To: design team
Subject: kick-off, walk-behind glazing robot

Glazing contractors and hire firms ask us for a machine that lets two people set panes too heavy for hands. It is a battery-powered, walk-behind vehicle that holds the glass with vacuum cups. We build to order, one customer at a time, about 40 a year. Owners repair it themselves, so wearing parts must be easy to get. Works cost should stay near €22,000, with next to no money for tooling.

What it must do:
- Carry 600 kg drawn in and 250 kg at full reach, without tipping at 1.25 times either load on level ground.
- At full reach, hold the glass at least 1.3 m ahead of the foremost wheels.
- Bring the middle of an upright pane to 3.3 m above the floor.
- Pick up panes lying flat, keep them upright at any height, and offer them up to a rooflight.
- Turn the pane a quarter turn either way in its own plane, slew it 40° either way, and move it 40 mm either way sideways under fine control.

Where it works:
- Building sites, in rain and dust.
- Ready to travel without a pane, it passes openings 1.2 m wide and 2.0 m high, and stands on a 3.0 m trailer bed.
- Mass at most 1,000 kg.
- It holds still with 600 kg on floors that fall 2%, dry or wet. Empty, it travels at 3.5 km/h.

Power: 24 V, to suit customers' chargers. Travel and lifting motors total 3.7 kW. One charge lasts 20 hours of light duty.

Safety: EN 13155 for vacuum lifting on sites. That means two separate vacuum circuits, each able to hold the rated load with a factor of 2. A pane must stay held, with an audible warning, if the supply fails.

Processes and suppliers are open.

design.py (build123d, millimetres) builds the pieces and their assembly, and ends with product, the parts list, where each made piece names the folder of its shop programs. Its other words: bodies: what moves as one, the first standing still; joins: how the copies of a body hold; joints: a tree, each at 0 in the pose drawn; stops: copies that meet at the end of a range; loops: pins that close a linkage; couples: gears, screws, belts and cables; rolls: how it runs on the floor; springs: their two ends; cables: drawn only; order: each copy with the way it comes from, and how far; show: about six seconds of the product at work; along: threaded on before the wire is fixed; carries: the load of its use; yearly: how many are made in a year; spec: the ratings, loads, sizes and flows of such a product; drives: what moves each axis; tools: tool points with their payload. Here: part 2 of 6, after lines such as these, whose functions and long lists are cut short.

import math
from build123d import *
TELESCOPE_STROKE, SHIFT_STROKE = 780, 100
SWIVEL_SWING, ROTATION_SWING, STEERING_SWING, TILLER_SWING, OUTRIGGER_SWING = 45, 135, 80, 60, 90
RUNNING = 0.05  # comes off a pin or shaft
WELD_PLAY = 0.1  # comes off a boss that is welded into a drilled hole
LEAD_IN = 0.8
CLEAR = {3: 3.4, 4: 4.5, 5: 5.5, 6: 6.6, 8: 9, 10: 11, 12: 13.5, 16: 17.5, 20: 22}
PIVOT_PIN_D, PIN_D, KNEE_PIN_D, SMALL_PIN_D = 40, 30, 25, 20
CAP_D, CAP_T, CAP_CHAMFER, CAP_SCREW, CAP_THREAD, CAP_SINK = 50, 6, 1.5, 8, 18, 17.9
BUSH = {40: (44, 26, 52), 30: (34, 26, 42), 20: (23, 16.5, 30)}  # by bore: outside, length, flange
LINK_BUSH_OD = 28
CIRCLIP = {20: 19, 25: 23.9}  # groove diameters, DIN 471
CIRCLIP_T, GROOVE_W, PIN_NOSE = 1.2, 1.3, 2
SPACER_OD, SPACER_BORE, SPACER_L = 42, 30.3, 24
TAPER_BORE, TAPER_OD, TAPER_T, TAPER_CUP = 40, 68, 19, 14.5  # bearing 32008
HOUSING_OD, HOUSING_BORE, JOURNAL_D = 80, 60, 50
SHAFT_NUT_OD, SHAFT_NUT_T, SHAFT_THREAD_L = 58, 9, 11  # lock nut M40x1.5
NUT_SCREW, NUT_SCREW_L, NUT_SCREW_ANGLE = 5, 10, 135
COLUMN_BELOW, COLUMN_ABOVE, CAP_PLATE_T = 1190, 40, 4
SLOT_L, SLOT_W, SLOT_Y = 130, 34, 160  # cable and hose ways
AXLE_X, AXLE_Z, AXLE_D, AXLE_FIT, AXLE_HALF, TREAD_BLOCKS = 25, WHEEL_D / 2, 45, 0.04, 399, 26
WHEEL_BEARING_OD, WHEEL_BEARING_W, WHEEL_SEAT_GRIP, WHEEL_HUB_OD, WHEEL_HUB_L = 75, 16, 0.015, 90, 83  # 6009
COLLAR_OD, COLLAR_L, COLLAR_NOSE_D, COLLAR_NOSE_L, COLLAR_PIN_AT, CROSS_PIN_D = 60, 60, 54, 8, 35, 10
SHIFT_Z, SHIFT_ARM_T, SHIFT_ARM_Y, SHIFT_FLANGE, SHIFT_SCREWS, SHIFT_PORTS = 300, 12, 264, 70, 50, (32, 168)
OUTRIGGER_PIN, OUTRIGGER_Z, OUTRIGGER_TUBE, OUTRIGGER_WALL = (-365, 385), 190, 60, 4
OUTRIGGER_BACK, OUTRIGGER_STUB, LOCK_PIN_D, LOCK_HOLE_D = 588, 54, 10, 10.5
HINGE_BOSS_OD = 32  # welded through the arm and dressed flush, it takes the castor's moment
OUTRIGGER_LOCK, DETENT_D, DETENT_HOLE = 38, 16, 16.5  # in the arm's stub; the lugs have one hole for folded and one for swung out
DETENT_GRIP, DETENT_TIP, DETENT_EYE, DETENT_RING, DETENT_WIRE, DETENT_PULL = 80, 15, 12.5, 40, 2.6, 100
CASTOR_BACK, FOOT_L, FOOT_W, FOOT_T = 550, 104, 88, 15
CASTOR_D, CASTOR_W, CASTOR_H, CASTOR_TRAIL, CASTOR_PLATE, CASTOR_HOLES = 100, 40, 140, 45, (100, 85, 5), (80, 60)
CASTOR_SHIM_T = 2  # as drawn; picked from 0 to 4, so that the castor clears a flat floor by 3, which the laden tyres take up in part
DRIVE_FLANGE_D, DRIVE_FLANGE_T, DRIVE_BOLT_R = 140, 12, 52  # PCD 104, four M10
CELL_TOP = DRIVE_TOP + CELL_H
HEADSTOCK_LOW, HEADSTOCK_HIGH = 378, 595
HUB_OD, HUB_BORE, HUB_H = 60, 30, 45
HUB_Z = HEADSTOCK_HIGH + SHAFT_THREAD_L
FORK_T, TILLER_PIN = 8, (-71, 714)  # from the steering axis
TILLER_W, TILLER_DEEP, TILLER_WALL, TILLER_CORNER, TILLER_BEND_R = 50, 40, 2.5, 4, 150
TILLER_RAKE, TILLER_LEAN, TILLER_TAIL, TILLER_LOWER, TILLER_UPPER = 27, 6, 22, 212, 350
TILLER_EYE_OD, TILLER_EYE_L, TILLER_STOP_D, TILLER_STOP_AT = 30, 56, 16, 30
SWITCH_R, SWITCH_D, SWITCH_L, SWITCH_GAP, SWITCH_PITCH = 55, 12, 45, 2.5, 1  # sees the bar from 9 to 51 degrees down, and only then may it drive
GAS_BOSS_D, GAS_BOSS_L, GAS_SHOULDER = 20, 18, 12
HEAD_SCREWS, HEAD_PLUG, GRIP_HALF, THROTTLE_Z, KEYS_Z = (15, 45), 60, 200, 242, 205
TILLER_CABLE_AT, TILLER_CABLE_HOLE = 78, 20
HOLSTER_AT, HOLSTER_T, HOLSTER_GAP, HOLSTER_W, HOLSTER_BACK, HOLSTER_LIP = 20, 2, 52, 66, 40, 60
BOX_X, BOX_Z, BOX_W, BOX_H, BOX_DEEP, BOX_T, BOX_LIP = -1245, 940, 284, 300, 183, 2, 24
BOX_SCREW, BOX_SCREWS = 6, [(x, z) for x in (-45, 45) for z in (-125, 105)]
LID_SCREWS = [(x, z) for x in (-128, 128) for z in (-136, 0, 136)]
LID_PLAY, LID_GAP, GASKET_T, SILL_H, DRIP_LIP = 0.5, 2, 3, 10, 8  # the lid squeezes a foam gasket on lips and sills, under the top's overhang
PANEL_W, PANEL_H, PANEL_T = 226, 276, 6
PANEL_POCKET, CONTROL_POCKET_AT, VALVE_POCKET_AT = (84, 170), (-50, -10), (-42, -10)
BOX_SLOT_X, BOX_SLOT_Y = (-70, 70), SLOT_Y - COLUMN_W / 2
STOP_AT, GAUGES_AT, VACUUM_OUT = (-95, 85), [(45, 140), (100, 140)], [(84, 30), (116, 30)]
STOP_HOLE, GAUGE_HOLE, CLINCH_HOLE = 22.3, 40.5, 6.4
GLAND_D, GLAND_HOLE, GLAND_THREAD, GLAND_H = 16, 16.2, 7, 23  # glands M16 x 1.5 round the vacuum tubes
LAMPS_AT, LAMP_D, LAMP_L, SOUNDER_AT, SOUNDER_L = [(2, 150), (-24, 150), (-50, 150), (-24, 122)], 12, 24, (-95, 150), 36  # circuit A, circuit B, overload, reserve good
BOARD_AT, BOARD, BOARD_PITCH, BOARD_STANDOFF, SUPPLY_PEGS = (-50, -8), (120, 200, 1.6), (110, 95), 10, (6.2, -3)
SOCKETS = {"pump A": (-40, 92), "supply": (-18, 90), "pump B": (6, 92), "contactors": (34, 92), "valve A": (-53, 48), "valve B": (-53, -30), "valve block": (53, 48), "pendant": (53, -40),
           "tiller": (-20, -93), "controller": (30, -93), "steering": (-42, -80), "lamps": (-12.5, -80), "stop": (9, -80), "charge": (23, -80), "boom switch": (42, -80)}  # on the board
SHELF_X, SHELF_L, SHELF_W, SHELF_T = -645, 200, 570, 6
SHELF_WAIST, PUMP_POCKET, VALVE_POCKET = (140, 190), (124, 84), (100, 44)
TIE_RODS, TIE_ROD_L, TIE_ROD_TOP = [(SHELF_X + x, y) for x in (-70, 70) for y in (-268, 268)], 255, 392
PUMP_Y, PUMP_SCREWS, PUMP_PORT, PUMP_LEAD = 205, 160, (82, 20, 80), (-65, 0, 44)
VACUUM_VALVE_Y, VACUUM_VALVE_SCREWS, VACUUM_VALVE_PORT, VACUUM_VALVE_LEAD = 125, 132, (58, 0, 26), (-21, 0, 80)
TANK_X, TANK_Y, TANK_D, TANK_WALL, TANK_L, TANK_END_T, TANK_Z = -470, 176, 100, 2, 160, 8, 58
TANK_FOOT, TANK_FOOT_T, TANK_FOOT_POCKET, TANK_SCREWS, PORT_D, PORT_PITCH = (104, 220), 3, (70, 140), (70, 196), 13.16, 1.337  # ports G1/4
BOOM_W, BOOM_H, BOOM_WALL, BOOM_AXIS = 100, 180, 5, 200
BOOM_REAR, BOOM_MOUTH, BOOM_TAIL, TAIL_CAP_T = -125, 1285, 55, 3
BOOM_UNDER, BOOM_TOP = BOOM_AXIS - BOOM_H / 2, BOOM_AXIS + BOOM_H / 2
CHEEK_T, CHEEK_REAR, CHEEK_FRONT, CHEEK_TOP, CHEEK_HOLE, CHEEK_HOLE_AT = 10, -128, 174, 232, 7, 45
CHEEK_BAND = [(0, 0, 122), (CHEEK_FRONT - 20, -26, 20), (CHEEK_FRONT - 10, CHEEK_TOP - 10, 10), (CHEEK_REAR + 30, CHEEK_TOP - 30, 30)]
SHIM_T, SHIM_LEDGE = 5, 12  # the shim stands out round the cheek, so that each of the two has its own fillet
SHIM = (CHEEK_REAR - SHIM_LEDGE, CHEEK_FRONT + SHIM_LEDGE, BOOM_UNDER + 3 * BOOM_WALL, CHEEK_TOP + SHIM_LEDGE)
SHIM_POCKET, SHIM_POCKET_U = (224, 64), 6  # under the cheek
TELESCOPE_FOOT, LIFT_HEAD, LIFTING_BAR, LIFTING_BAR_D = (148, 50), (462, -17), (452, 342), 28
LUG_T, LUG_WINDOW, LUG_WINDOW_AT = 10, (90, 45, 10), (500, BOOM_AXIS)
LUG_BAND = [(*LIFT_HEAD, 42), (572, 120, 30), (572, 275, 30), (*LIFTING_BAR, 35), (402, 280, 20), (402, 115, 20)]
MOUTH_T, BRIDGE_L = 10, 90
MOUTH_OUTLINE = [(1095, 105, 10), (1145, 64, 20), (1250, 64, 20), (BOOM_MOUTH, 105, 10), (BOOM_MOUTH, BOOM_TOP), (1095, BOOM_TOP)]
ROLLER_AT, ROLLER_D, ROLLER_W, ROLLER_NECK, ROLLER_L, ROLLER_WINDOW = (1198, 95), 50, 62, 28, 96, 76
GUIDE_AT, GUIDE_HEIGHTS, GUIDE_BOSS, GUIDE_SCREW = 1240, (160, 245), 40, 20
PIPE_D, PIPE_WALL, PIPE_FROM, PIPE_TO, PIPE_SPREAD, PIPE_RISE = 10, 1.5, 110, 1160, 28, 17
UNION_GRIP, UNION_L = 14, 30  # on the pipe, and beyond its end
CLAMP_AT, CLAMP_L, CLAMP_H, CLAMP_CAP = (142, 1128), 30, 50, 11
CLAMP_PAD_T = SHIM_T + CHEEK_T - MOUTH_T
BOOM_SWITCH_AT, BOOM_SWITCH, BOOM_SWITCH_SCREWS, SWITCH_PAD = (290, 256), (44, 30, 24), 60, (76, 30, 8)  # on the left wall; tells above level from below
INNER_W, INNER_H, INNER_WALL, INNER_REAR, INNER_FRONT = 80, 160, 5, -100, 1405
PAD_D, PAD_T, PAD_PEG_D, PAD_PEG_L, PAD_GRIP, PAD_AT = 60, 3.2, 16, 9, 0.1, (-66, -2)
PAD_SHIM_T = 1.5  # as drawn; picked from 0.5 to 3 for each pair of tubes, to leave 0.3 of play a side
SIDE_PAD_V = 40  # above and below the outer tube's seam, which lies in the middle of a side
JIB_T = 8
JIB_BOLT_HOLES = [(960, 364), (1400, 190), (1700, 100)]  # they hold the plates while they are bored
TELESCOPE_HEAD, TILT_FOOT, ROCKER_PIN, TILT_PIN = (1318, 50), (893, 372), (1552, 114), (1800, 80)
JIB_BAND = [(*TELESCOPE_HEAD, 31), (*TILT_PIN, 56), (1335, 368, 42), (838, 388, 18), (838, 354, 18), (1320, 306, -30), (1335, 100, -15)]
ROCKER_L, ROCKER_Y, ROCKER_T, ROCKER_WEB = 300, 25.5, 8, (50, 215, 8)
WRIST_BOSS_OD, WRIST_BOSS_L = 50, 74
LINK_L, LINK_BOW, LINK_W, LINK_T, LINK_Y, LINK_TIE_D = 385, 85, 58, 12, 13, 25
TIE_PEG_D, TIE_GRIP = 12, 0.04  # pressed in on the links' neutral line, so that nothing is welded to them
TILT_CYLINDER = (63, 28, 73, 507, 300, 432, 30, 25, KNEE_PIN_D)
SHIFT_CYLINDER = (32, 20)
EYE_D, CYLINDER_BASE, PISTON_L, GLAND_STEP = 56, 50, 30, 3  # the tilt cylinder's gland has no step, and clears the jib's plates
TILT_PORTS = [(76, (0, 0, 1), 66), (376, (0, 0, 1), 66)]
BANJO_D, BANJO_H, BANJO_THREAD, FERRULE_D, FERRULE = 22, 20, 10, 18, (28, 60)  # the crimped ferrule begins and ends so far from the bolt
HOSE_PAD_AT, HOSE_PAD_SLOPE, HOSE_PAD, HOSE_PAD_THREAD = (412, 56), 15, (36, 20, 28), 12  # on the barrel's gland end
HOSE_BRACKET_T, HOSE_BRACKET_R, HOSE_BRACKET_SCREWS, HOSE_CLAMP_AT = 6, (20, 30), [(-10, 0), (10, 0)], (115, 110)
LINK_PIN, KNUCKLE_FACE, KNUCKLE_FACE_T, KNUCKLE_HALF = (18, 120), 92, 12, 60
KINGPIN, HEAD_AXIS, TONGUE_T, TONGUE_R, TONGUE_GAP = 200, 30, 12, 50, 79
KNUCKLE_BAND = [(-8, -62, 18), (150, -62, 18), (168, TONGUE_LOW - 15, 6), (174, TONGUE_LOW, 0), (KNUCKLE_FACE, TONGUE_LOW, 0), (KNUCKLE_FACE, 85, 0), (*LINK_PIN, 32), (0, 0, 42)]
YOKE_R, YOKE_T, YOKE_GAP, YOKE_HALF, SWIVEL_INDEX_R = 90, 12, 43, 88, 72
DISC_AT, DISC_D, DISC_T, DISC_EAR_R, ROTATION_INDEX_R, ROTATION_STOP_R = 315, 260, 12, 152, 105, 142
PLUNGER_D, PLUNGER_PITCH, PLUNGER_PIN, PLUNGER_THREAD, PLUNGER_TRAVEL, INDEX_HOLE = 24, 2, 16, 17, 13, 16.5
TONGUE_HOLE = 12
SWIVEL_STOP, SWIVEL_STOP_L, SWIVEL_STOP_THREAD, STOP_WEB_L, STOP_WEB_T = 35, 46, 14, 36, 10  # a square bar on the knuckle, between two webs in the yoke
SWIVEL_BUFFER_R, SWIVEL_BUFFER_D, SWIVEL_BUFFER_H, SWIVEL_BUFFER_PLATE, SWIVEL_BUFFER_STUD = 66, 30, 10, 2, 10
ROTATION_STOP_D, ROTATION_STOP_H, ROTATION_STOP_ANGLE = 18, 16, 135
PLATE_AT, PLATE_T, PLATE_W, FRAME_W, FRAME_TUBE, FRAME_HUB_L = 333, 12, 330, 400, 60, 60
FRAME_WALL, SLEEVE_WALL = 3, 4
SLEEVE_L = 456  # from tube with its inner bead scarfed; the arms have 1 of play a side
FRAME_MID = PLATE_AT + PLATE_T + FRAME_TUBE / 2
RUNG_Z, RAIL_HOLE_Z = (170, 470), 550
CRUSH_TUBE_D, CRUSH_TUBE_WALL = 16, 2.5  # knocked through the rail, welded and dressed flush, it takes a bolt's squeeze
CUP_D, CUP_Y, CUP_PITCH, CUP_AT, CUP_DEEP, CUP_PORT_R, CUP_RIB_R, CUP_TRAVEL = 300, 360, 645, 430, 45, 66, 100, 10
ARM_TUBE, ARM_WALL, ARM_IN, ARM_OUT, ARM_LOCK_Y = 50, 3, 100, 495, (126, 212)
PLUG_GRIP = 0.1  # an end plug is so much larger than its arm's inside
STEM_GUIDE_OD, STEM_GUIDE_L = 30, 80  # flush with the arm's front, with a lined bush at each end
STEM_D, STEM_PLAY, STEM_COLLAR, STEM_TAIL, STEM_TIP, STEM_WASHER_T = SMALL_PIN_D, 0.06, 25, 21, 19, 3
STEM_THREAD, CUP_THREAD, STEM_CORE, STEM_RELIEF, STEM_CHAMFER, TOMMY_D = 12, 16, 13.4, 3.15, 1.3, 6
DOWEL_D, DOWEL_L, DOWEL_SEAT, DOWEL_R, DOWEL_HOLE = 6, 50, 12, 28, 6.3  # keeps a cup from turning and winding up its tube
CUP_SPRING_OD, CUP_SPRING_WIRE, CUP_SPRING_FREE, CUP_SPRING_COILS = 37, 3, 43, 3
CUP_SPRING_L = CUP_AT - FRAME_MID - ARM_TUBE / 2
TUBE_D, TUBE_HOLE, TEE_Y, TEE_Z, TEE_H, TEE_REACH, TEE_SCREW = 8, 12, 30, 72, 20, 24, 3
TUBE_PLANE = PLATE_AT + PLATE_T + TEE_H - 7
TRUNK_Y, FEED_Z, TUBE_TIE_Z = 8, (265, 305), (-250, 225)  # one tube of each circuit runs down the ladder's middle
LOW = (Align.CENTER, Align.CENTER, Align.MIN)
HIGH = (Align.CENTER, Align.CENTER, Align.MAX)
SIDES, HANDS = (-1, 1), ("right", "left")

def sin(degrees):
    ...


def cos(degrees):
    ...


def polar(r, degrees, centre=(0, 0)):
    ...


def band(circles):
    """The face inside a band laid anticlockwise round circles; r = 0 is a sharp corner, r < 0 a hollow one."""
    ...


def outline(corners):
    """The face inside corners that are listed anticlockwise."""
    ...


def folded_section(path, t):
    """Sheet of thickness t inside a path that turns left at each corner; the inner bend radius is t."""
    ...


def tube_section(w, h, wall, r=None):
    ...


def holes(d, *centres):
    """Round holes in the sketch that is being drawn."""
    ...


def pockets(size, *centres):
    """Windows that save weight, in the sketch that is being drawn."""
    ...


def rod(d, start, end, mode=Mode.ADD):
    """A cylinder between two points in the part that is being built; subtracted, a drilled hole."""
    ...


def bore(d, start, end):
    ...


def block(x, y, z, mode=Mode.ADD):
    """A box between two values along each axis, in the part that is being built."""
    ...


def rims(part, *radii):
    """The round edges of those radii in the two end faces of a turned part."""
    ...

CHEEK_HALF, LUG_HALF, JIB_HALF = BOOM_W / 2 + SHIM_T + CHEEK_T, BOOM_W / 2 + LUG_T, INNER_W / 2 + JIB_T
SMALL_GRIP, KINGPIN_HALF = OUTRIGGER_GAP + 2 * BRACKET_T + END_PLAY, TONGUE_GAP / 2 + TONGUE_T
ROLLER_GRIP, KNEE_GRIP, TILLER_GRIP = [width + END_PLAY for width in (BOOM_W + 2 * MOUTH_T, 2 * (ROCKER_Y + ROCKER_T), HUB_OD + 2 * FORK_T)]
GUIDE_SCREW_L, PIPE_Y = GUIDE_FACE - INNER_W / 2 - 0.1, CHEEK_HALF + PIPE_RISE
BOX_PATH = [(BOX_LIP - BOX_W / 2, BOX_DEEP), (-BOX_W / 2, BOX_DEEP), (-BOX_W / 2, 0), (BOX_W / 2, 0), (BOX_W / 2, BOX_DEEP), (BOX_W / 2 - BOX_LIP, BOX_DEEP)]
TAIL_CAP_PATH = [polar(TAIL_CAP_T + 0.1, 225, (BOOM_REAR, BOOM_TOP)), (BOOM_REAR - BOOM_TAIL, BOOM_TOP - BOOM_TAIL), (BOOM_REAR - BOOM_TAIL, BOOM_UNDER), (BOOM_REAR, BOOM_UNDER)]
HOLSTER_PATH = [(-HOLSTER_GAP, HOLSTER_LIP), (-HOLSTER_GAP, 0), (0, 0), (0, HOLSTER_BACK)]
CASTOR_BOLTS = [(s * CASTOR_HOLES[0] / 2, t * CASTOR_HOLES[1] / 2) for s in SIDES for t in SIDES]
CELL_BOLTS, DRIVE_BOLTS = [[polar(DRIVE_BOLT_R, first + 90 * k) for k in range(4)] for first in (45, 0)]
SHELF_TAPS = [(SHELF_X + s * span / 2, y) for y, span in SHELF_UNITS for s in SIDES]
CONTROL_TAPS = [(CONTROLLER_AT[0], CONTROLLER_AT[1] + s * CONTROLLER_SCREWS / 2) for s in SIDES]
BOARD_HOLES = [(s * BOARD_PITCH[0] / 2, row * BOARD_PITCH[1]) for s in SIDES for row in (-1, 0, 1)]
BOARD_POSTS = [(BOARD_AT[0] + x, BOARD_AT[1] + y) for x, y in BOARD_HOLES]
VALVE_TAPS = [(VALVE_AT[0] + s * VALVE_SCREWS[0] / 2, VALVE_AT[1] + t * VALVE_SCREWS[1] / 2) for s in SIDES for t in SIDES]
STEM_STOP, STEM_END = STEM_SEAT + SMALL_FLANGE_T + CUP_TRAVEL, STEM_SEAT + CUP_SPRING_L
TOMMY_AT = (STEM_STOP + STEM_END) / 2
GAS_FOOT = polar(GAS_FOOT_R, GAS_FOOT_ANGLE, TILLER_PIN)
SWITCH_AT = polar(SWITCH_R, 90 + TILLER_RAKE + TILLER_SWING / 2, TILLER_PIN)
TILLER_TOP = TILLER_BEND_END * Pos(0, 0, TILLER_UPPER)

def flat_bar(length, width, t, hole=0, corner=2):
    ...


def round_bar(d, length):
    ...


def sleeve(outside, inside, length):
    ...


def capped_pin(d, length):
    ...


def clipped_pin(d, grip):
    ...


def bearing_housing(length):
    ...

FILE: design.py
def make_outrigger_arm():
    with BuildPart() as arm:
        extrude(Plane.YZ.offset(-OUTRIGGER_BACK) * tube_section(OUTRIGGER_TUBE, OUTRIGGER_TUBE, OUTRIGGER_WALL), OUTRIGGER_BACK + OUTRIGGER_STUB)
        Hole(HINGE_BOSS_OD / 2)
        with Locations((OUTRIGGER_LOCK, 0)):
            Hole(DETENT_HOLE / 2)
    return arm.part


def make_hinge_boss():
    return sleeve(HINGE_BOSS_OD - WELD_PLAY, SMALL_PIN_D, OUTRIGGER_TUBE)


def make_outrigger_cap():
    return flat_bar(OUTRIGGER_TUBE - 2, OUTRIGGER_TUBE - 2, 3, corner=7)


def make_castor_foot():
    with BuildPart() as foot:
        with BuildSketch():
            RectangleRounded(FOOT_L, FOOT_W, 8)
            holes(8, *CASTOR_BOLTS)
        extrude(amount=FOOT_T)
    return foot.part


def make_castor_shim():
    with BuildPart() as shim:
        with BuildSketch():
            RectangleRounded(*CASTOR_PLATE[:2], 7)
            holes(CLEAR[8], *CASTOR_BOLTS)
        extrude(amount=CASTOR_SHIM_T)
    return shim.part


def make_hinge_pin():
    return clipped_pin(SMALL_PIN_D, SMALL_GRIP)


# Steering and tiller

def threaded_journal(shoulder, seat, spigot=0):
    """A shaft for two bearings 32008 and a lock nut M40 x 1.5; z = 0 is the shoulder."""
    with BuildPart() as shaft:
        Cylinder(JOURNAL_D / 2, shoulder, align=HIGH)
        Cylinder(TAPER_BORE / 2, seat + SHAFT_THREAD_L, align=LOW)
        chamfer(rims(shaft), 1)
        if spigot:  # for the tiller's hub, with its cross pin
            Cylinder((HUB_BORE - RUNNING) / 2, seat + SHAFT_THREAD_L + spigot, align=LOW)
            chamfer(shaft.edges().sort_by(Axis.Z)[-1], 1)
            z = seat + SHAFT_THREAD_L + spigot / 2
            bore(CROSS_PIN_D, (-HUB_BORE, 0, z), (HUB_BORE, 0, z))
    return shaft.part


def make_steering_shaft():
    return threaded_journal(HEADSTOCK_LOW - CELL_TOP, HEADSTOCK_HIGH - HEADSTOCK_LOW, HUB_H)


def make_drive_flange():
    with BuildPart() as flange:
        with BuildSketch():
            Circle(DRIVE_FLANGE_D / 2)
            holes(JOURNAL_D + 0.3, (0, 0))
            holes(CLEAR[10], *DRIVE_BOLTS)
        extrude(amount=DRIVE_FLANGE_T)
    return flange.part


def make_tiller_hub():
    with BuildPart() as hub:
        add(sleeve(HUB_OD, HUB_BORE, HUB_H))
        bore(CROSS_PIN_D, (-HUB_OD, 0, 0), (HUB_OD, 0, 0))
    return hub.part


def make_tiller_fork():
    with BuildPart() as fork:
        with BuildSketch():
            add(band([(-75, HUB_Z + 10, 10), (15, HUB_Z + 10, 10), (15, HUB_Z + 35, 10), (*TILLER_PIN, 52), (*SWITCH_AT, 13), (*GAS_FOOT, 16)]))
            holes(SMALL_PIN_D, TILLER_PIN)
            holes(SWITCH_D, SWITCH_AT)
            holes(GAS_BOSS_D + 0.3, GAS_FOOT)
        extrude(amount=FORK_T)
    return fork.part


def make_tiller_stop():
    return round_bar(TILLER_STOP_D, HUB_OD)


def make_tiller_bar():
    turn = TILLER_RAKE - TILLER_LEAN
    with BuildPart() as bar:
        with BuildLine(Plane.XZ):
            lower = Line((0, -TILLER_TAIL), (0, TILLER_LOWER))
            bend = JernArc(lower @ 1, lower % 1, TILLER_BEND_R, -turn)
            Line(bend @ 1, bend @ 1 + (bend % 1) * TILLER_UPPER)
        sweep(Pos(0, 0, -TILLER_TAIL) * tube_section(TILLER_DEEP, TILLER_W, TILLER_WALL, TILLER_CORNER))
        bore(TILLER_EYE_OD, (0, -TILLER_W, 0), (0, TILLER_W, 0))
        bore(TILLER_CABLE_HOLE, (0, 0, TILLER_CABLE_AT), (TILLER_DEEP, 0, TILLER_CABLE_AT))
        for down in HEAD_SCREWS:
            bore(CLEAR[8], *[(TILLER_TOP * Pos(0, s * TILLER_W, -down)).position for s in (0, 1)])
    return bar.part


def make_tiller_eye():
    return sleeve(TILLER_EYE_OD - WELD_PLAY, BUSH[SMALL_PIN_D][0], TILLER_EYE_L)


def make_gas_spring_boss():
    with BuildPart() as boss:
        Cylinder(GAS_BOSS_D / 2, GAS_BOSS_L, align=LOW)
        Hole(6 / 2)
    return boss.part


def make_pendant_holster():
    with BuildPart() as holster:
        extrude(folded_section(HOLSTER_PATH, HOLSTER_T), HOLSTER_W / 2, both=True)
    return holster.part


def make_holster_side():
    return flat_bar(HOLSTER_GAP, HOLSTER_LIP, HOLSTER_T, corner=2 * HOLSTER_T)


# Column boxes

def make_box_shell():
    with BuildPart() as shell:
        extrude(folded_section(BOX_PATH, BOX_T), BOX_H / 2, both=True)
        for x, z in BOX_SCREWS:
            bore(CLEAR[BOX_SCREW], (x, -5, z), (x, 5, z))
        for x, z in LID_SCREWS:
            bore(CLINCH_HOLE, (x, BOX_DEEP - 5, z), (x, BOX_DEEP + 5, z))
    return shell.part


def box_end(slots=(), round_holes=(), overhang=0):
    with BuildPart() as end:
        with BuildSketch():
            with Locations((0, (BOX_DEEP + overhang) / 2)):
                RectangleRounded(BOX_W, BOX_DEEP + overhang, 2 * BOX_T)
            for x in slots:
                with Locations((x, BOX_SLOT_Y)):
                    SlotOverall(SLOT_L, SLOT_W, rotation=90, mode=Mode.SUBTRACT)
            for d, centres in round_holes:
                holes(d, *centres)
        extrude(amount=BOX_T)
    return end.part


def make_box_bottom():
    return box_end(BOX_SLOT_X)


def make_control_top():
    return box_end(round_holes=[(STOP_HOLE, [STOP_AT, SOUNDER_AT]), (LAMP_D + 0.2, LAMPS_AT), (GAUGE_HOLE, GAUGES_AT), (GLAND_HOLE, VACUUM_OUT)], overhang=DRIP_LIP)


def make_valve_top():
    return box_end(BOX_SLOT_X, overhang=DRIP_LIP)


def make_box_sill():
    return flat_bar(BOX_W - 2 * BOX_LIP, SILL_H, BOX_T, corner=0)


def make_box_lid():
    with BuildPart() as lid:
        with BuildSketch():
            RectangleRounded(BOX_W, BOX_H - 2 * LID_PLAY, 3)
            holes(CLEAR[5], *LID_SCREWS)
        extrude(amount=BOX_T)
    return lid.part


def make_lid_gasket():
    with BuildPart() as gasket:
        with BuildSketch():
            RectangleRounded(BOX_W - 2 * BOX_T, BOX_H - 2 * LID_PLAY, 3)
            RectangleRounded(BOX_W - 2 * BOX_LIP, BOX_H - 2 * SILL_H, 1, mode=Mode.SUBTRACT)
            holes(CLEAR[5], *LID_SCREWS)
        extrude(amount=GASKET_T)
    return gasket.part


def box_panel(pocket_at, *tapped):
    with BuildPart() as panel:
        with BuildSketch():
            RectangleRounded(PANEL_W, PANEL_H, 5)
            pockets(PANEL_POCKET, pocket_at)
            holes(CLEAR[BOX_SCREW], *BOX_SCREWS)
            for d, centres in tapped:
                holes(d, *centres)
        extrude(amount=PANEL_T)
    return panel.part


def make_control_panel():
    return box_panel(CONTROL_POCKET_AT, (5, CONTROL_TAPS), (3, BOARD_POSTS))


def make_valve_panel():
    return box_panel(VALVE_POCKET_AT, (5, VALVE_TAPS))


def make_relay_board():
    with BuildPart() as board:
        with BuildSketch():
            Rectangle(*BOARD[:2])
            holes(3.2, *BOARD_HOLES)
            with Locations(SOCKETS["supply"]):  # pegs of the Mega-Fit socket
                holes(3, *[(s * SUPPLY_PEGS[0], SUPPLY_PEGS[1]) for s in SIDES])
        extrude(amount=BOARD[2])
    return board.part


# Battery shelf and vacuum reservoirs

def make_battery_shelf():
    with BuildPart() as shelf:
        with BuildSketch():
            edge = [(SHELF_L, -SHELF_W), (SHELF_L, -SHELF_WAIST[1]), (SHELF_WAIST[0], -SHELF_WAIST[1])]
            edge += [(x, -y) for x, y in edge[::-1]]
            add(outline([(SHELF_X + s * x / 2, s * y / 2, 10) for s in (1, -1) for x, y in edge]))
            pockets(PUMP_POCKET, *[(SHELF_X, s * PUMP_Y) for s in SIDES])
            pockets(VALVE_POCKET, *[(SHELF_X, s * VACUUM_VALVE_Y) for s in SIDES])
            holes(CLEAR[8], *TIE_RODS)
            holes(5, *SHELF_TAPS)
        extrude(amount=SHELF_T)
    return shelf.part


def make_tank_shell():
    with BuildPart() as shell:
        Cylinder(TANK_D / 2, TANK_L)
        Hole(TANK_D / 2 - TANK_WALL)
    return shell.part


def make_tank_end():
    r = TANK_D / 2 + 2
    with BuildPart() as end:
        with BuildSketch():
            add(band([(-r, -TANK_Z, 0), (r, -TANK_Z, 0), (0, 0, r)]))
            holes(PORT_D, (0, 0))  # G1/4
        extrude(amount=TANK_END_T)
    return end.part


def make_tank_foot():
    with BuildPart() as foot:
        with BuildSketch():
            RectangleRounded(*TANK_FOOT, 5)
            pockets(TANK_FOOT_POCKET, (0, 0))
            with GridLocations(*TANK_SCREWS, 2, 2):
                holes(CLEAR[5], (0, 0))
        extrude(amount=TANK_FOOT_T)
    return foot.part


# Outer boom

def make_outer_boom():
    with BuildPart() as boom:
        extrude(Plane.YZ.offset(BOOM_REAR) * tube_section(BOOM_W, BOOM_H, BOOM_WALL), BOOM_MOUTH - BOOM_REAR)
        bore(ROLLER_WINDOW, (ROLLER_AT[0], 0, -BOOM_H), (ROLLER_AT[0], 0, 0))
        bore(CLEAR[GUIDE_SCREW], (GUIDE_AT, 0, 0), (GUIDE_AT, 0, BOOM_H))
        for v in GUIDE_HEIGHTS:
            bore(CLEAR[GUIDE_SCREW], (GUIDE_AT, -BOOM_W, v - BOOM_AXIS), (GUIDE_AT, BOOM_W, v - BOOM_AXIS))
    return boom.part


def make_boom_tail_side():
    with BuildPart() as side:  # the tube's slanted corner is built up from plate
        with BuildSketch():
            add(outline([(BOOM_REAR, BOOM_TOP), *[(*p, 2 * TAIL_CAP_T) for p in TAIL_CAP_PATH[1:3]], (BOOM_REAR, BOOM_UNDER)]))
        extrude(amount=BOOM_WALL)
    return side.part


def make_boom_tail_cap():
    with BuildPart() as cap:
        extrude(folded_section(TAIL_CAP_PATH, TAIL_CAP_T), BOOM_W / 2 - BOOM_WALL, both=True)
    return cap.part


def make_cheek_shim():
    with BuildPart() as shim:
        with BuildSketch():
            add(outline([(u, v, SHIM_LEDGE) for u, v in ((SHIM[0], SHIM[2]), (SHIM[1], SHIM[2]), (SHIM[1], SHIM[3]), (SHIM[0], SHIM[3]))]))
            pockets(SHIM_POCKET, (SHIM_POCKET_U, (SHIM[2] + SHIM[3]) / 2))
            holes(CLEAR[6], (CLAMP_AT[0], BOOM_AXIS))  # room for the tap and the clamp screw's tip
        extrude(amount=SHIM_T)
    return shim.part


def make_cheek():
    with BuildPart() as cheek:
        with BuildSketch():
            add(band(CHEEK_BAND))
            holes(PIVOT_PIN_D, (0, 0))
            holes(PIN_D, TELESCOPE_FOOT)
            holes(CHEEK_HOLE, *[(s * CHEEK_HOLE_AT, 0) for s in SIDES])
            holes(6, (CLAMP_AT[0], BOOM_AXIS))
        extrude(amount=CHEEK_T)
    return cheek.part


def make_lift_lug():
    with BuildPart() as lug:
        with BuildSketch():
            add(band(LUG_BAND))
            holes(PIN_D, LIFT_HEAD)
            with Locations(LUG_WINDOW_AT):  # welded all round inside
                RectangleRounded(*LUG_WINDOW, mode=Mode.SUBTRACT)
        extrude(amount=LUG_T)
    return lug.part


def make_lifting_bar():
    return round_bar(LIFTING_BAR_D, BOOM_W)


def make_mouth_plate():
    with BuildPart() as plate:
        with BuildSketch():
            add(outline(MOUTH_OUTLINE))
            holes(SMALL_PIN_D, ROLLER_AT)
            holes(GUIDE_SCREW, *[(GUIDE_AT, v) for v in GUIDE_HEIGHTS])
            holes(6, (CLAMP_AT[1], BOOM_AXIS))
        extrude(amount=MOUTH_T)
    return plate.part


def make_mouth_bridge():
    return flat_bar(BRIDGE_L, BOOM_W + MOUTH_T, MOUTH_T, GUIDE_SCREW)


def make_guide_boss():
    return flat_bar(GUIDE_BOSS, GUIDE_BOSS, MOUTH_T, GUIDE_SCREW, 5)


def make_clamp_pad():
    return flat_bar(CLAMP_L, CLAMP_H, CLAMP_PAD_T, CLEAR[6])


def make_switch_pad():
    with BuildPart() as pad:
        add(flat_bar(*SWITCH_PAD))
        with GridLocations(BOOM_SWITCH_SCREWS, 0, 2, 1):
            Hole(5 / 2)
    return pad.part


def make_boom_pipe():
    with BuildPart() as pipe:
        Cylinder(PIPE_D / 2, PIPE_TO - PIPE_FROM, align=LOW)
        Hole(PIPE_D / 2 - PIPE_WALL)
    return pipe.part


def make_roller():
    with BuildPart() as roller:
        Cylinder(ROLLER_D / 2, ROLLER_W)
        chamfer(rims(roller), 1)
        Cylinder(ROLLER_NECK / 2, ROLLER_L)
        Hole(BUSH[SMALL_PIN_D][0] / 2)
        chamfer(rims(roller), 0.5)
    return roller.part


def make_tiller_pin():
    return clipped_pin(SMALL_PIN_D, TILLER_GRIP)


def make_roller_pin():
    return clipped_pin(SMALL_PIN_D, ROLLER_GRIP)


def make_pivot_pin():
    return capped_pin(PIVOT_PIN_D, 2 * CHEEK_HALF)


def make_cheek_pin():
    return capped_pin(PIN_D, 2 * CHEEK_HALF)


def make_lift_pin():
    return capped_pin(PIN_D, 2 * LUG_HALF)


def make_pin_cap():
    with BuildPart() as cap:
        Cylinder(CAP_D / 2, CAP_T, align=LOW)
        chamfer(cap.edges().sort_by(Axis.Z)[-1], CAP_CHAMFER)
        with Locations((0, 0, CAP_T)):
            CounterSinkHole(CLEAR[CAP_SCREW] / 2, CAP_SINK / 2, counter_sink_angle=90)
    return cap.part


def make_pin_spacer():
    return sleeve(SPACER_OD, SPACER_BORE, SPACER_L)

# Inner boom, jib and tilt linkage

def make_inner_boom():
    with BuildPart() as boom:
        extrude(Plane.YZ.offset(INNER_REAR) * tube_section(INNER_W, INNER_H, INNER_WALL), INNER_FRONT - INNER_REAR)
        for u in PAD_AT:
            bore(PAD_PEG_D, (u, 0, -INNER_H), (u, 0, INNER_H))
        for s in SIDES:
            bore(PAD_PEG_D, (PAD_AT[0], -INNER_W, s * SIDE_PAD_V), (PAD_AT[0], INNER_W, s * SIDE_PAD_V))
    return boom.part


def make_inner_boom_cap():
    return flat_bar(INNER_W - INNER_WALL, INNER_H - INNER_WALL, CAP_PLATE_T, corner=1.5 * INNER_WALL)


def make_wear_pad():
    with BuildPart() as pad:
        Cylinder(PAD_D / 2, PAD_T, align=LOW)
        Cylinder((PAD_PEG_D + PAD_GRIP) / 2, PAD_PEG_L, align=HIGH)
        chamfer(rims(pad), 1)
    return pad.part


def make_pad_shim():
    return ring(PAD_D, CLEAR[PAD_PEG_D], PAD_SHIM_T)


def make_jib_plate():
    with BuildPart() as plate:
        with BuildSketch():
            add(band(JIB_BAND))
            holes(PIN_D, TELESCOPE_HEAD, TILT_FOOT, ROCKER_PIN, TILT_PIN)
            holes(CLEAR[6], *JIB_BOLT_HOLES)
        extrude(amount=JIB_T)
    return plate.part


def make_jib_pin():
    return capped_pin(PIN_D, 2 * JIB_HALF)


def make_wrist_boss():
    return sleeve(WRIST_BOSS_OD, BUSH[PIN_D][0], WRIST_BOSS_L)


def make_rocker_plate():
    with BuildPart() as plate:
        with BuildSketch():
            add(band([(0, 0, 38), (ROCKER_L, 0, 28)]))
            holes(WRIST_BOSS_OD + 0.3, (0, 0))
            holes(KNEE_PIN_D, (ROCKER_L, 0))
        extrude(amount=ROCKER_T)
    return plate.part


def make_rocker_web():
    return flat_bar(ROCKER_WEB[1] - ROCKER_WEB[0], 2 * ROCKER_Y, ROCKER_WEB[2], corner=0)


def make_curved_link():
    with BuildPart() as link:
        with BuildSketch():
            SlotArc(Edge.make_three_point_arc((0, 0), (LINK_L / 2, LINK_BOW), (LINK_L, 0)), LINK_W)
            holes(LINK_BUSH_OD, (0, 0), (LINK_L, 0))
            holes(TIE_PEG_D, (LINK_L / 2, LINK_BOW))
        extrude(amount=LINK_T)
        chamfer([e for e in link.faces().sort_by(Axis.Z)[-1].edges().filter_by(GeomType.CIRCLE) if abs(2 * e.radius - LINK_BUSH_OD) < 0.01], LEAD_IN)
    return link.part


def make_link_tie():
    with BuildPart() as tie:
        Cylinder(LINK_TIE_D / 2, 2 * LINK_Y)
        Cylinder((TIE_PEG_D + TIE_GRIP) / 2, 2 * (LINK_Y + LINK_T))
        chamfer(rims(tie), 0.5)
    return tie.part


def make_knee_pin():
    return clipped_pin(KNEE_PIN_D, KNEE_GRIP)


def make_hose_bracket():
    with BuildPart() as bracket:
        with BuildSketch():
            add(band([(0, 0, HOSE_BRACKET_R[0]), (*HOSE_CLAMP_AT, HOSE_BRACKET_R[1])]))
            holes(CLEAR[6], *HOSE_BRACKET_SCREWS)
            holes(6, HOSE_CLAMP_AT)
        extrude(amount=HOSE_BRACKET_T)
    return bracket.part


# Wrist

def make_knuckle_side():
    with BuildPart() as side:
        with BuildSketch():
            add(band(KNUCKLE_BAND))
            holes(WRIST_BOSS_OD + 0.3, (0, 0))
            holes(KNEE_PIN_D, LINK_PIN)
        extrude(amount=ROCKER_T)
    return side.part


def make_knuckle_face():
    return flat_bar(2 * KNUCKLE_HALF, TONGUE_GAP, KNUCKLE_FACE_T, corner=0)


def make_kingpin():
    return capped_pin(PIN_D, 2 * KINGPIN_HALF)


def tongue(hole):
    root = KNUCKLE_FACE - KINGPIN
    with BuildPart() as plate:
        with BuildSketch():
            add(band([(root, -KNUCKLE_HALF, 0), (root + KNUCKLE_FACE_T, -KNUCKLE_HALF, 0), (0, 0, TONGUE_R), (root + KNUCKLE_FACE_T, KNUCKLE_HALF, 0), (root, KNUCKLE_HALF, 0)]))
            holes(PIN_D, (0, 0))
            holes(hole, (-SWIVEL_INDEX_R, 0))
        extrude(amount=TONGUE_T)
    return plate.part


def make_upper_tongue():
    return tongue(PLUNGER_D)


def make_lower_tongue():
    return tongue(TONGUE_HOLE)


def make_swivel_stop():
    with BuildPart() as stop:  # x = 0 is the buffers' axis
        root = KNUCKLE_FACE + KNUCKLE_FACE_T - KINGPIN + SWIVEL_BUFFER_R
        block((root, root + SWIVEL_STOP_L), *[(-SWIVEL_STOP / 2, SWIVEL_STOP / 2)] * 2)
        with Locations(Rot(90, 0, 0)):
            Hole(6.8 / 2)
        for s in SIDES:  # M8 from each side
            bore(8, (0, s * SWIVEL_STOP / 2, 0), (0, s * (SWIVEL_STOP / 2 - SWIVEL_STOP_THREAD), 0))
    return stop.part


def make_stop_web():
    return flat_bar(STOP_WEB_L, YOKE_GAP, STOP_WEB_T, corner=0)


def yoke_outline():
    return band([(0, 0, YOKE_R), (DISC_AT - KINGPIN, -YOKE_HALF, 0), (DISC_AT - KINGPIN, YOKE_HALF, 0)])


def make_yoke_index_plate():
    with BuildPart() as plate:
        with BuildSketch():
            add(yoke_outline())
            holes(WRIST_BOSS_OD + 0.3, (0, 0))
            holes(INDEX_HOLE, *[polar(SWIVEL_INDEX_R, 180 + k * SWIVEL_SWING / 2) for k in range(-2, 3)])
        extrude(amount=YOKE_T)
    return plate.part


def make_yoke_stop_plate():
    with BuildPart() as plate:
        with BuildSketch():
            add(yoke_outline())
            holes(WRIST_BOSS_OD + 0.3, (0, 0))
        extrude(amount=YOKE_T)
    return plate.part


def make_yoke_disc():
    with BuildPart() as disc:
        with BuildSketch():
            Circle(DISC_EAR_R)
            apex = polar(-ROTATION_STOP_D / 2 / sin(ROTATION_SWING), ROTATION_STOP_ANGLE)  # the ear whose flanks stop the rotation
            Polygon(apex, *[polar(DISC_D, ROTATION_STOP_ANGLE + s * ROTATION_SWING, apex) for s in (1, -1)], align=None, mode=Mode.INTERSECT)
            Circle(DISC_D / 2)
            holes(JOURNAL_D + 0.3, (0, 0))
            holes(PLUNGER_D, (0, ROTATION_INDEX_R))
        extrude(amount=DISC_T)
    return disc.part


def make_spindle():
    return threaded_journal(PLATE_AT - DISC_AT, FRAME_HUB_L)


# Ladder frame

def make_centre_plate():
    with BuildPart() as plate:
        with BuildSketch():
            RectangleRounded(PLATE_W, PLATE_W, 6)
            holes(HOUSING_OD + 0.3, (0, 0))
            holes(INDEX_HOLE, *[polar(ROTATION_INDEX_R, 90 + k * ROTATION_SWING / 3) for k in range(-3, 4)])
            holes(TEE_SCREW, *[(s * TEE_Y, s * TEE_Z) for s in SIDES])
        extrude(amount=PLATE_T)
    return plate.part


def make_rotation_stop():
    return round_bar(ROTATION_STOP_D, ROTATION_STOP_H)


def make_frame_hub():
    return bearing_housing(FRAME_HUB_L)


def make_rail():
    with BuildPart() as rail:
        extrude(tube_section(FRAME_TUBE, FRAME_TUBE, FRAME_WALL), CUP_PITCH - FRAME_TUBE / 2, both=True)
        for s in SIDES:
            bore(CRUSH_TUBE_D, (0, -FRAME_TUBE, s * RAIL_HOLE_Z), (0, FRAME_TUBE, s * RAIL_HOLE_Z))
        bore(TUBE_HOLE, (TUBE_PLANE - FRAME_MID, -FRAME_TUBE, TEE_Z), (TUBE_PLANE - FRAME_MID, FRAME_TUBE, TEE_Z))
    return rail.part


def make_crush_tube():
    with BuildPart() as tube:
        Cylinder(CRUSH_TUBE_D / 2, FRAME_TUBE, align=HIGH)
        Hole(CRUSH_TUBE_D / 2 - CRUSH_TUBE_WALL)
    return tube.part


def rung(tubes=()):
    with BuildPart() as part:
        extrude(Plane.XZ * tube_section(FRAME_TUBE, FRAME_TUBE, FRAME_WALL), FRAME_W / 2 - FRAME_TUBE, both=True)
        for y in tubes:
            bore(TUBE_HOLE, (TUBE_PLANE - FRAME_MID, y, -FRAME_TUBE), (TUBE_PLANE - FRAME_MID, y, FRAME_TUBE))
    return part.part


def make_inner_rung():
    return rung((-TRUNK_Y, TRUNK_Y))


def make_outer_rung():
    return rung()


def make_end_sleeve():
    with BuildPart() as part:
        extrude(Plane.XZ * tube_section(FRAME_TUBE, FRAME_TUBE, SLEEVE_WALL), SLEEVE_L / 2, both=True)
        with Locations(*[(0, s * y) for s in SIDES for y in ARM_LOCK_Y]):
            Hole(LOCK_HOLE_D / 2)
    return part.part


def cup_arm(start, locks=()):
    with BuildPart() as arm:
        extrude(Plane.XZ.offset(-ARM_OUT) * tube_section(ARM_TUBE, ARM_TUBE, ARM_WALL), ARM_OUT - start)
        bore(STEM_GUIDE_OD, (-ARM_TUBE, CUP_Y, 0), (ARM_TUBE, CUP_Y, 0))
        bore(DOWEL_HOLE, (0, CUP_Y + DOWEL_R, 0), (ARM_TUBE, CUP_Y + DOWEL_R, 0))
        for y in locks:
            bore(LOCK_HOLE_D, (0, y, -ARM_TUBE), (0, y, ARM_TUBE))
    return arm.part


def make_middle_arm():
    return cup_arm(FRAME_W / 2)


def make_end_arm():
    return cup_arm(ARM_IN, ARM_LOCK_Y)


def make_stem_guide():
    return sleeve(STEM_GUIDE_OD - WELD_PLAY, BUSH[STEM_D][0], STEM_GUIDE_L)


def make_cup_stem():
    with BuildPart() as stem:  # z = 0 is the shoulder for the washer
        rod(STEM_THREAD, (0, 0, -STEM_TAIL), (0, 0, STEM_STOP))
        rod(CUP_THREAD, (0, 0, STEM_STOP), (0, 0, STEM_END + STEM_TIP))
        chamfer(rims(stem), STEM_CHAMFER)
        rod(STEM_D - STEM_PLAY, (0, 0, 0), (0, 0, STEM_STOP))
        chamfer(stem.faces().filter_by(Axis.Z).sort_by(Axis.Z)[1].outer_wire().edges(), LEAD_IN)
        rod(STEM_COLLAR, (0, 0, STEM_STOP), (0, 0, STEM_END))
        with BuildSketch(Plane.XZ):  # thread relief
            with Locations((CUP_THREAD / 2, STEM_END + STEM_RELIEF / 2)):
                Rectangle(CUP_THREAD - STEM_CORE, STEM_RELIEF)
        revolve(axis=Axis.Z, mode=Mode.SUBTRACT)
        bore(TOMMY_D, (-STEM_COLLAR, 0, TOMMY_AT), (STEM_COLLAR, 0, TOMMY_AT))  # for the bar that tightens it in the cup
    return stem.part


def make_cup_spring():
    with BuildPart() as spring:
        Cylinder(CUP_SPRING_OD / 2, CUP_SPRING_L, align=LOW)
        Hole(CUP_SPRING_OD / 2 - CUP_SPRING_WIRE)
    return spring.part


# Bought fasteners and bearings

HEXAGON = {6: (10, 4), 8: (13, 5.3), 10: (16, 6.4), 12: (18, 7.5), 16: (24, 10)}  # across flats, bolt's head
NUT_H = {8: 6.8, 10: 8.4, 12: 10.8, 16: 14.8}
SOCKET = {3: (5.5, 2.5), 5: (8.5, 4), 6: (10, 5), 10: (16, 8), 12: (18, 10)}  # head, key
BUTTON = {5: (9.5, 2.75, 3), 8: (14, 4.4, 5)}  # head, height, key


def hexagon(across, z, height, mode=Mode.ADD):
    """A hexagonal prism in the part that is being built."""
    extrude(Pos(0, 0, z) * Face(Wire.make_polygon([polar(across / 2 / cos(30), 60 * k) for k in range(6)])), height, mode=mode)


def hex_bolt(d, length):
    with BuildPart() as bolt:
        hexagon(HEXAGON[d][0], 0, HEXAGON[d][1])
        Cylinder(d / 2, length, align=HIGH)
    return bolt.part


def socket_screw(d, length):
    with BuildPart() as screw:
        Cylinder(SOCKET[d][0] / 2, d, align=LOW)
        Cylinder(d / 2, length, align=HIGH)
        hexagon(SOCKET[d][1], 0.45 * d, d, Mode.SUBTRACT)
    return screw.part


def button_screw(d, length):
    head, height, key = BUTTON[d]
    with BuildPart() as screw:
        Cylinder(head / 2, height, align=LOW)
        fillet(screw.edges().sort_by(Axis.Z)[-1], 0.8 * height)
        Cylinder(d / 2, length, align=HIGH)
        hexagon(key, 0.4 * height, height, Mode.SUBTRACT)
    return screw.part


def lock_nut(d):
    with BuildPart() as nut:
        hexagon(HEXAGON[d][0], 0, NUT_H[d])
        Cylinder(0.46 * HEXAGON[d][0], NUT_H[d] + 0.3 * d, align=LOW)
        Hole(d / 2)
    return nut.part


def ring(outside, inside, t):
    with BuildPart() as part:
        Cylinder(outside / 2, t, align=LOW)
        Hole(inside / 2)
    return part.part


def make_cup_dowel():
    with BuildPart() as dowel:
        Cylinder(DOWEL_D / 2, DOWEL_L, align=LOW)
        chamfer(rims(dowel), 0.6)
    return dowel.part


def make_tie_rod():
    with BuildPart() as tie:
        Cylinder(8 / 2, TIE_ROD_L, align=HIGH)
    return tie.part


def make_cap_screw():
    with BuildPart() as screw:
        Cone(CAP_SCREW / 2, CAP_SINK / 2, (CAP_SINK - CAP_SCREW) / 2, align=HIGH)
        Cylinder(CAP_SCREW / 2, 20, align=HIGH)
        hexagon(5, -3.5, 4, Mode.SUBTRACT)
    return screw.part


def make_shoulder_screw():
    with BuildPart() as screw:
        Cylinder(13 / 2, 5.5, align=LOW)
        Cylinder(7.98 / 2, GAS_SHOULDER, align=HIGH)
        Cylinder(6 / 2, GAS_SHOULDER + 11, align=HIGH)
        hexagon(4, 2.2, 4, Mode.SUBTRACT)
    return screw.part


def make_guide_screw():
    with BuildPart() as screw:
        Cylinder(GUIDE_SCREW / 2, 24, align=HIGH)
        Cylinder(17 / 2, GUIDE_SCREW_L, align=HIGH)
        hexagon(10, -10, 10, Mode.SUBTRACT)
    return screw.part


def make_clinch_nut():
    with BuildPart() as nut:
        Cylinder(8.7 / 2, 2, align=LOW)
        Cylinder(CLINCH_HOLE / 2, 0.9, align=HIGH)
        Hole(5 / 2)
    return nut.part


def make_standoff():
    with BuildPart() as post:
        hexagon(5.5, 0, BOARD_STANDOFF)
        Cylinder(3 / 2, 4.5, align=HIGH)
        bore(3, (0, 0, 3), (0, 0, BOARD_STANDOFF))
    return post.part


SPRING_PIN_D = 10  # nominal diameter: that of the drilled hole
SPRING_PIN_L = 60  # length
SPRING_PIN_WALL = 2  # wall thickness
SPRING_PIN_CHAMFER = 2.2  # length of the tapered ends
SPRING_PIN_SLOT = 1.2  # slot width, fitted


def make_spring_pin_pin():
    with BuildPart() as pin:
        with Locations((0, 0, -SPRING_PIN_L / 2)):
            Cylinder(SPRING_PIN_D / 2, SPRING_PIN_L)
            chamfer(pin.edges().filter_by(GeomType.CIRCLE), SPRING_PIN_CHAMFER, 0.5 * SPRING_PIN_WALL)
            Cylinder(SPRING_PIN_D / 2 - SPRING_PIN_WALL, SPRING_PIN_L, mode=Mode.SUBTRACT)
        with Locations((0, -SPRING_PIN_D / 2, -SPRING_PIN_L / 2)):
            Box(SPRING_PIN_SLOT, SPRING_PIN_D, SPRING_PIN_L, mode=Mode.SUBTRACT)
    return pin.part


def circlip(d):
    with BuildPart() as clip:
        with BuildSketch():
            with Locations((0, -0.7)):
                Circle(d / 2 + 2.8)
            with Locations((0, d / 2 + 1.6)):
                RectangleRounded(11, 5, 1.5)
            holes(CIRCLIP[d], (0, 0))
            holes(2, *[(s * 3, d / 2 + 1.8) for s in SIDES])
            with Locations((0, d / 2)):
                Rectangle(1.5, 12, mode=Mode.SUBTRACT)
        extrude(amount=CIRCLIP_T)
    return clip.part


def flanged_bush(d):
    outside, length, flange = BUSH[d]
    wall = (outside - d) / 2
    with BuildPart() as bush:
        Cylinder(flange / 2, wall, align=LOW)
        Cylinder(outside / 2, length - wall, align=HIGH)
        Hole(d / 2)
    return bush.part


def make_taper_cup():
    with BuildPart() as cup:
        Cylinder(TAPER_OD / 2, TAPER_CUP, align=LOW)
        Cone(28.2, 28.2 + TAPER_CUP / 4, TAPER_CUP, align=LOW, mode=Mode.SUBTRACT)
    return cup.part


def make_taper_cone():
    with BuildPart() as cone:  # inner ring with its rollers and cage
        with BuildSketch(Plane.XZ):
            Polygon((TAPER_BORE / 2, 0), (24, 0), (24, 1), (28.4, 1), (32.15, 16), (27, 17), (27, TAPER_T), (TAPER_BORE / 2, TAPER_T), align=None)
        revolve(axis=Axis.Z)
    return cone.part


def in_nut(r):
    """A point on the axis of the shaft nut's locking screw."""
    return *polar(r, NUT_SCREW_ANGLE), SHAFT_NUT_T / 2


def make_shaft_nut():
    with BuildPart() as nut:
        Cylinder(SHAFT_NUT_OD / 2, SHAFT_NUT_T, align=LOW)
        chamfer(rims(nut), 2)
        Hole(TAPER_BORE / 2)
        with PolarLocations(SHAFT_NUT_OD / 2, 4):
            Box(5, 6, 2 * SHAFT_NUT_T, mode=Mode.SUBTRACT)
        bore(NUT_SCREW, in_nut(0), in_nut(SHAFT_NUT_OD))
    return nut.part


def make_nut_screw():
    with BuildPart() as screw:
        Cylinder(NUT_SCREW / 2, NUT_SCREW_L, align=HIGH)
        chamfer(screw.edges().sort_by(Axis.Z)[0], 0.6)
        hexagon(NUT_SCREW / 2, -3, 3, Mode.SUBTRACT)
    return screw.part


def wheel_bearing(inner):
    """A ring of a bearing 6009; the inner one carries the balls' track, which runs in the outer one."""
    with BuildPart() as part:
        Cylinder(54 / 2 if inner else WHEEL_BEARING_OD / 2, WHEEL_BEARING_W)
        Hole(AXLE_D / 2 if inner else 54.1 / 2)
        if inner:
            Cylinder(59.9 / 2, 7.9)
            Hole(AXLE_D / 2)
        else:
            Cylinder(60 / 2, 8, mode=Mode.SUBTRACT)
            with Locations(*[(0, 0, s * WHEEL_BEARING_W / 2) for s in SIDES]):
                Cylinder(66 / 2, 1.2, mode=Mode.SUBTRACT)
    return part.part


def make_plunger_body():
    with BuildPart() as body:
        Cylinder(PLUNGER_D / 2, PLUNGER_THREAD, align=HIGH)
        hexagon(27, 0, 10)
        Hole(PLUNGER_PIN / 2 + 0.03)
    return body.part


def make_plunger_knob():
    with BuildPart() as knob:
        with BuildSketch(Plane.XZ):
            add(outline([(0, 10), (12, 10), (11, 28, 8), (21, 36, 3), (16, 50, 8), (0, 50)]))
        revolve(axis=Axis.Z)
        rod(PLUNGER_PIN, (0, 0, -PLUNGER_THREAD - PLUNGER_TRAVEL), (0, 0, 10))
        chamfer(knob.edges().sort_by(Axis.Z)[0], 1)
    return knob.part


def make_swivel_buffer_plate():
    with BuildPart() as plate:
        Cylinder(SWIVEL_BUFFER_D / 2, SWIVEL_BUFFER_PLATE, align=LOW)
        Cylinder(8 / 2, SWIVEL_BUFFER_STUD, align=HIGH)
    return plate.part


def make_swivel_buffer():
    with BuildPart() as pad:
        rod(SWIVEL_BUFFER_D, (0, 0, SWIVEL_BUFFER_PLATE), (0, 0, SWIVEL_BUFFER_H))
        fillet(pad.edges().sort_by(Axis.Z)[-1], 1.5)
    return pad.part


def make_drop_pin():
    with BuildPart() as pin:  # its ball is drawn pushed in
        Cylinder(DETENT_D / 2, DETENT_GRIP + DETENT_TIP, align=HIGH)
        chamfer(pin.edges().sort_by(Axis.Z)[0], 2.4)
        Cylinder(22 / 2, 4, align=LOW)
        Box(7, 14, DETENT_EYE + 3.5, align=LOW)
        bore(3.7, (-5, 0, DETENT_EYE), (5, 0, DETENT_EYE))
    return pin.part


def make_drop_pin_ring():
    with BuildPart() as grip:  # laid over toward the body
        with Locations((0, (DETENT_RING - DETENT_WIRE) / 2, DETENT_EYE)):
            Torus((DETENT_RING - DETENT_WIRE) / 2, DETENT_WIRE / 2)
    return grip.part


def make_arm_lock_pin():
    with BuildPart() as pin:
        Cylinder(LOCK_PIN_D / 2, FRAME_TUBE + 10, align=HIGH)
        chamfer(pin.edges().sort_by(Axis.Z)[0], 1.5)
        Cylinder(16 / 2, 6, align=LOW)
        bore(3, (0, 0, 3), (8, 0, 3))
    return pin.part


def make_arm_lock_clip():
    reach, drop = FRAME_TUBE / 2 + 3, FRAME_TUBE + 1.55
    with BuildPart() as clip:
        with BuildLine(Plane.XZ):
            FilletPolyline((0, 3), (reach, 3), (reach, -drop), (LOCK_PIN_D / 2, -drop), radius=5)
        sweep(Plane.YZ * Pos(0, 3) * Face(Wire.make_circle(1.5)))
    return clip.part


def make_tube_plug():
    inside = ARM_TUBE - 2 * ARM_WALL + PLUG_GRIP
    with BuildPart() as plug:
        with BuildSketch():
            RectangleRounded(ARM_TUBE, ARM_TUBE, 2 * ARM_WALL)
        extrude(amount=5)
        fillet(plug.faces().sort_by(Axis.Z)[-1].edges(), 2)
        extrude(tube_section(inside, inside, 2, ARM_WALL), -17)
    return plug.part


def make_grommet():
    with BuildPart() as grommet:
        with BuildSketch():
            SlotOverall(SLOT_L + 10, SLOT_W + 10)
        extrude(amount=2)
        with BuildSketch():
            SlotOverall(SLOT_L, SLOT_W)
        extrude(amount=-9)
        with BuildSketch():
            SlotOverall(SLOT_L - 5, SLOT_W - 5)
        extrude(amount=10, both=True, mode=Mode.SUBTRACT)
    return grommet.part


def round_grommet(hole, inside):
    with BuildPart() as grommet:
        Cylinder(hole / 2 + 1.5, 1.5, align=LOW)
        Cylinder(hole / 2, 7, align=HIGH)
        Hole(inside / 2)
    return grommet.part


def make_tube_gland():
    with BuildPart() as gland:  # body, seals and dome nut as one, closed on the tube
        Cylinder(18 / 2, GLAND_H, align=LOW)
        fillet(gland.edges().sort_by(Axis.Z)[-1], 4)
        for z, height in ((1, 4.5), (6.5, 8)):
            hexagon(19, z, height)
        Cylinder(GLAND_D / 2, GLAND_THREAD, align=HIGH)
        Hole(TUBE_D / 2)
    return gland.part


def clamp_half(height, d=PIPE_D, gap=0.3):
    with BuildPart() as half:  # z = 0 is the plane of the pipes; round hoses, the halves close face to face
        block((-CLAMP_L / 2, CLAMP_L / 2), (-CLAMP_H / 2, CLAMP_H / 2), (gap, height))
        fillet(half.edges().filter_by(Axis.Z), 3)
        Hole(CLEAR[6] / 2)
        for s in SIDES:
            bore(d, (-CLAMP_L, s * PIPE_SPREAD / 2, 0), (CLAMP_L, s * PIPE_SPREAD / 2, 0))
    return half.part


# Bought hydraulics

def make_pipe_union():
    with BuildPart() as union:  # z = 0 is the pipe's end, cutting ring for 10 mm pipe
        rod(16, (0, 0, -UNION_GRIP), (0, 0, UNION_L))
        for flats, z, height in ((19, -UNION_GRIP, UNION_GRIP), (17, 4, 8), (19, UNION_L - UNION_GRIP, UNION_GRIP)):
            hexagon(flats, z, height)
        Hole(PIPE_D / 2 - PIPE_WALL)
        bore(PIPE_D, (0, 0, -UNION_GRIP), (0, 0, 0))
    return union.part


def make_tube_adaptor():
    with BuildPart() as adaptor:  # z = 0 is the pipe's end: cutting ring for 10 mm pipe, push-in collet for 8 mm tube
        rod(15, (0, 0, -UNION_GRIP), (0, 0, UNION_L - 3))
        rod(12, (0, 0, 0), (0, 0, UNION_L))
        for flats, z, height in ((19, -UNION_GRIP, UNION_GRIP), (17, 4, 8)):
            hexagon(flats, z, height)
        Hole(PIPE_D / 2 - PIPE_WALL)
        bore(PIPE_D, (0, 0, -UNION_GRIP), (0, 0, 0))
        bore(TUBE_D, (0, 0, UNION_L - UNION_GRIP), (0, 0, UNION_L))
    return adaptor.part


def on_port(x, way, reach):
    return Vector(x, 0, 0) + Vector(way) * reach


def make_banjo_fitting():
    with BuildPart() as banjo:  # z = 0 is the port's face, and the hose leaves along x
        Cylinder(BANJO_D / 2, BANJO_H, align=LOW)
        fillet(rims(banjo), 3)
        hexagon(19, BANJO_H, 6)
        Cylinder(PORT_D / 2, BANJO_THREAD, align=HIGH)
        rod(11, (0, 0, BANJO_H / 2), (FERRULE[0], 0, BANJO_H / 2))
        rod(FERRULE_D, *[(x, 0, BANJO_H / 2) for x in FERRULE])
        chamfer([banjo.edges().filter_by(GeomType.CIRCLE).sort_by(Axis.X)[-1]], 1)
    return banjo.part


def cylinder_barrel(size, ports, step=GLAND_STEP, banjos=True):
    """A welded cylinder's barrel along x from its foot pin; ports lists (x, the way that the port stands out, its reach)."""
    piston, rod_d, outside, _, stroke, length, width, _, _ = size
    with BuildPart() as barrel:
        rod(outside, (EYE_D / 2 + 2, 0, 0), (length - 34, 0, 0))
        rod(outside + 2 * step, (length - 34, 0, 0), (length, 0, 0))
        chamfer(barrel.edges().filter_by(GeomType.CIRCLE).sort_by(Axis.X)[-1], 2)
        rod(EYE_D, (0, -width / 2, 0), (0, width / 2, 0))
        block((0, EYE_D / 2 + 3), (-12, 12), (-20, 20))
        for x, way, reach in ports:
            rod(BANJO_D + 2, (x, 0, 0), on_port(x, way, outside / 2 + 12))
            rod(BANJO_D - 2, (x, 0, 0), on_port(x, way, reach))
            if banjos:
                bore(PORT_D, on_port(x, way, reach), on_port(x, way, reach - BANJO_THREAD - 2))
        bore(PIN_D + 0.1, (0, -width, 0), (0, width, 0))
        bore(piston, (CYLINDER_BASE, 0, 0), (CYLINDER_BASE + PISTON_L + stroke, 0, 0))
        bore(rod_d + 0.1, (CYLINDER_BASE, 0, 0), (length, 0, 0))
    return barrel.part


def make_tilt_barrel():
    with BuildPart() as barrel:
        add(cylinder_barrel(TILT_CYLINDER, TILT_PORTS, 0))
        with Locations(ON_HOSE_PAD):
            Box(*HOSE_PAD, align=HIGH)
            with Locations(*HOSE_BRACKET_SCREWS):
                Hole(6 / 2, HOSE_PAD_THREAD)
    return barrel.part


def cylinder_rod(size):
    """The piston and rod, with the head pin at the origin."""
    piston, rod_d, _, closed, _, _, _, width, pin = size
    with BuildPart() as part:
        rod(piston - 0.1, (CYLINDER_BASE - closed, 0, 0), (CYLINDER_BASE + PISTON_L - closed, 0, 0))
        rod(rod_d, (CYLINDER_BASE - closed, 0, 0), (-EYE_D / 2 - 6, 0, 0))
        block((-EYE_D / 2 - 7, 0), (-12, 12), (-15, 15))
        rod(EYE_D, (0, -width / 2, 0), (0, width / 2, 0))
        bore(pin + 0.1, (0, -width, 0), (0, width, 0))
    return part.part


def make_shift_barrel():
    with BuildPart() as barrel:  # z runs inward from the flange's face
        block((-SHIFT_FLANGE / 2, SHIFT_FLANGE / 2), (-SHIFT_FLANGE / 2, SHIFT_FLANGE / 2), (0, 14))
        fillet(barrel.edges().filter_by(Axis.Z), 8)
        with GridLocations(SHIFT_SCREWS, SHIFT_SCREWS, 2, 2):
            Hole(8 / 2)
        Cylinder(42 / 2, 180, align=LOW)
        for z in SHIFT_PORTS:
            rod(18, (0, 0, z), (-45, 0, z))
        bore(SHIFT_CYLINDER[0], (0, 0, 40), (0, 0, 40 + PISTON_L + SHIFT_STROKE))
        bore(SHIFT_CYLINDER[1] + 0.1, (0, 0, 0), (0, 0, 40))
    return barrel.part
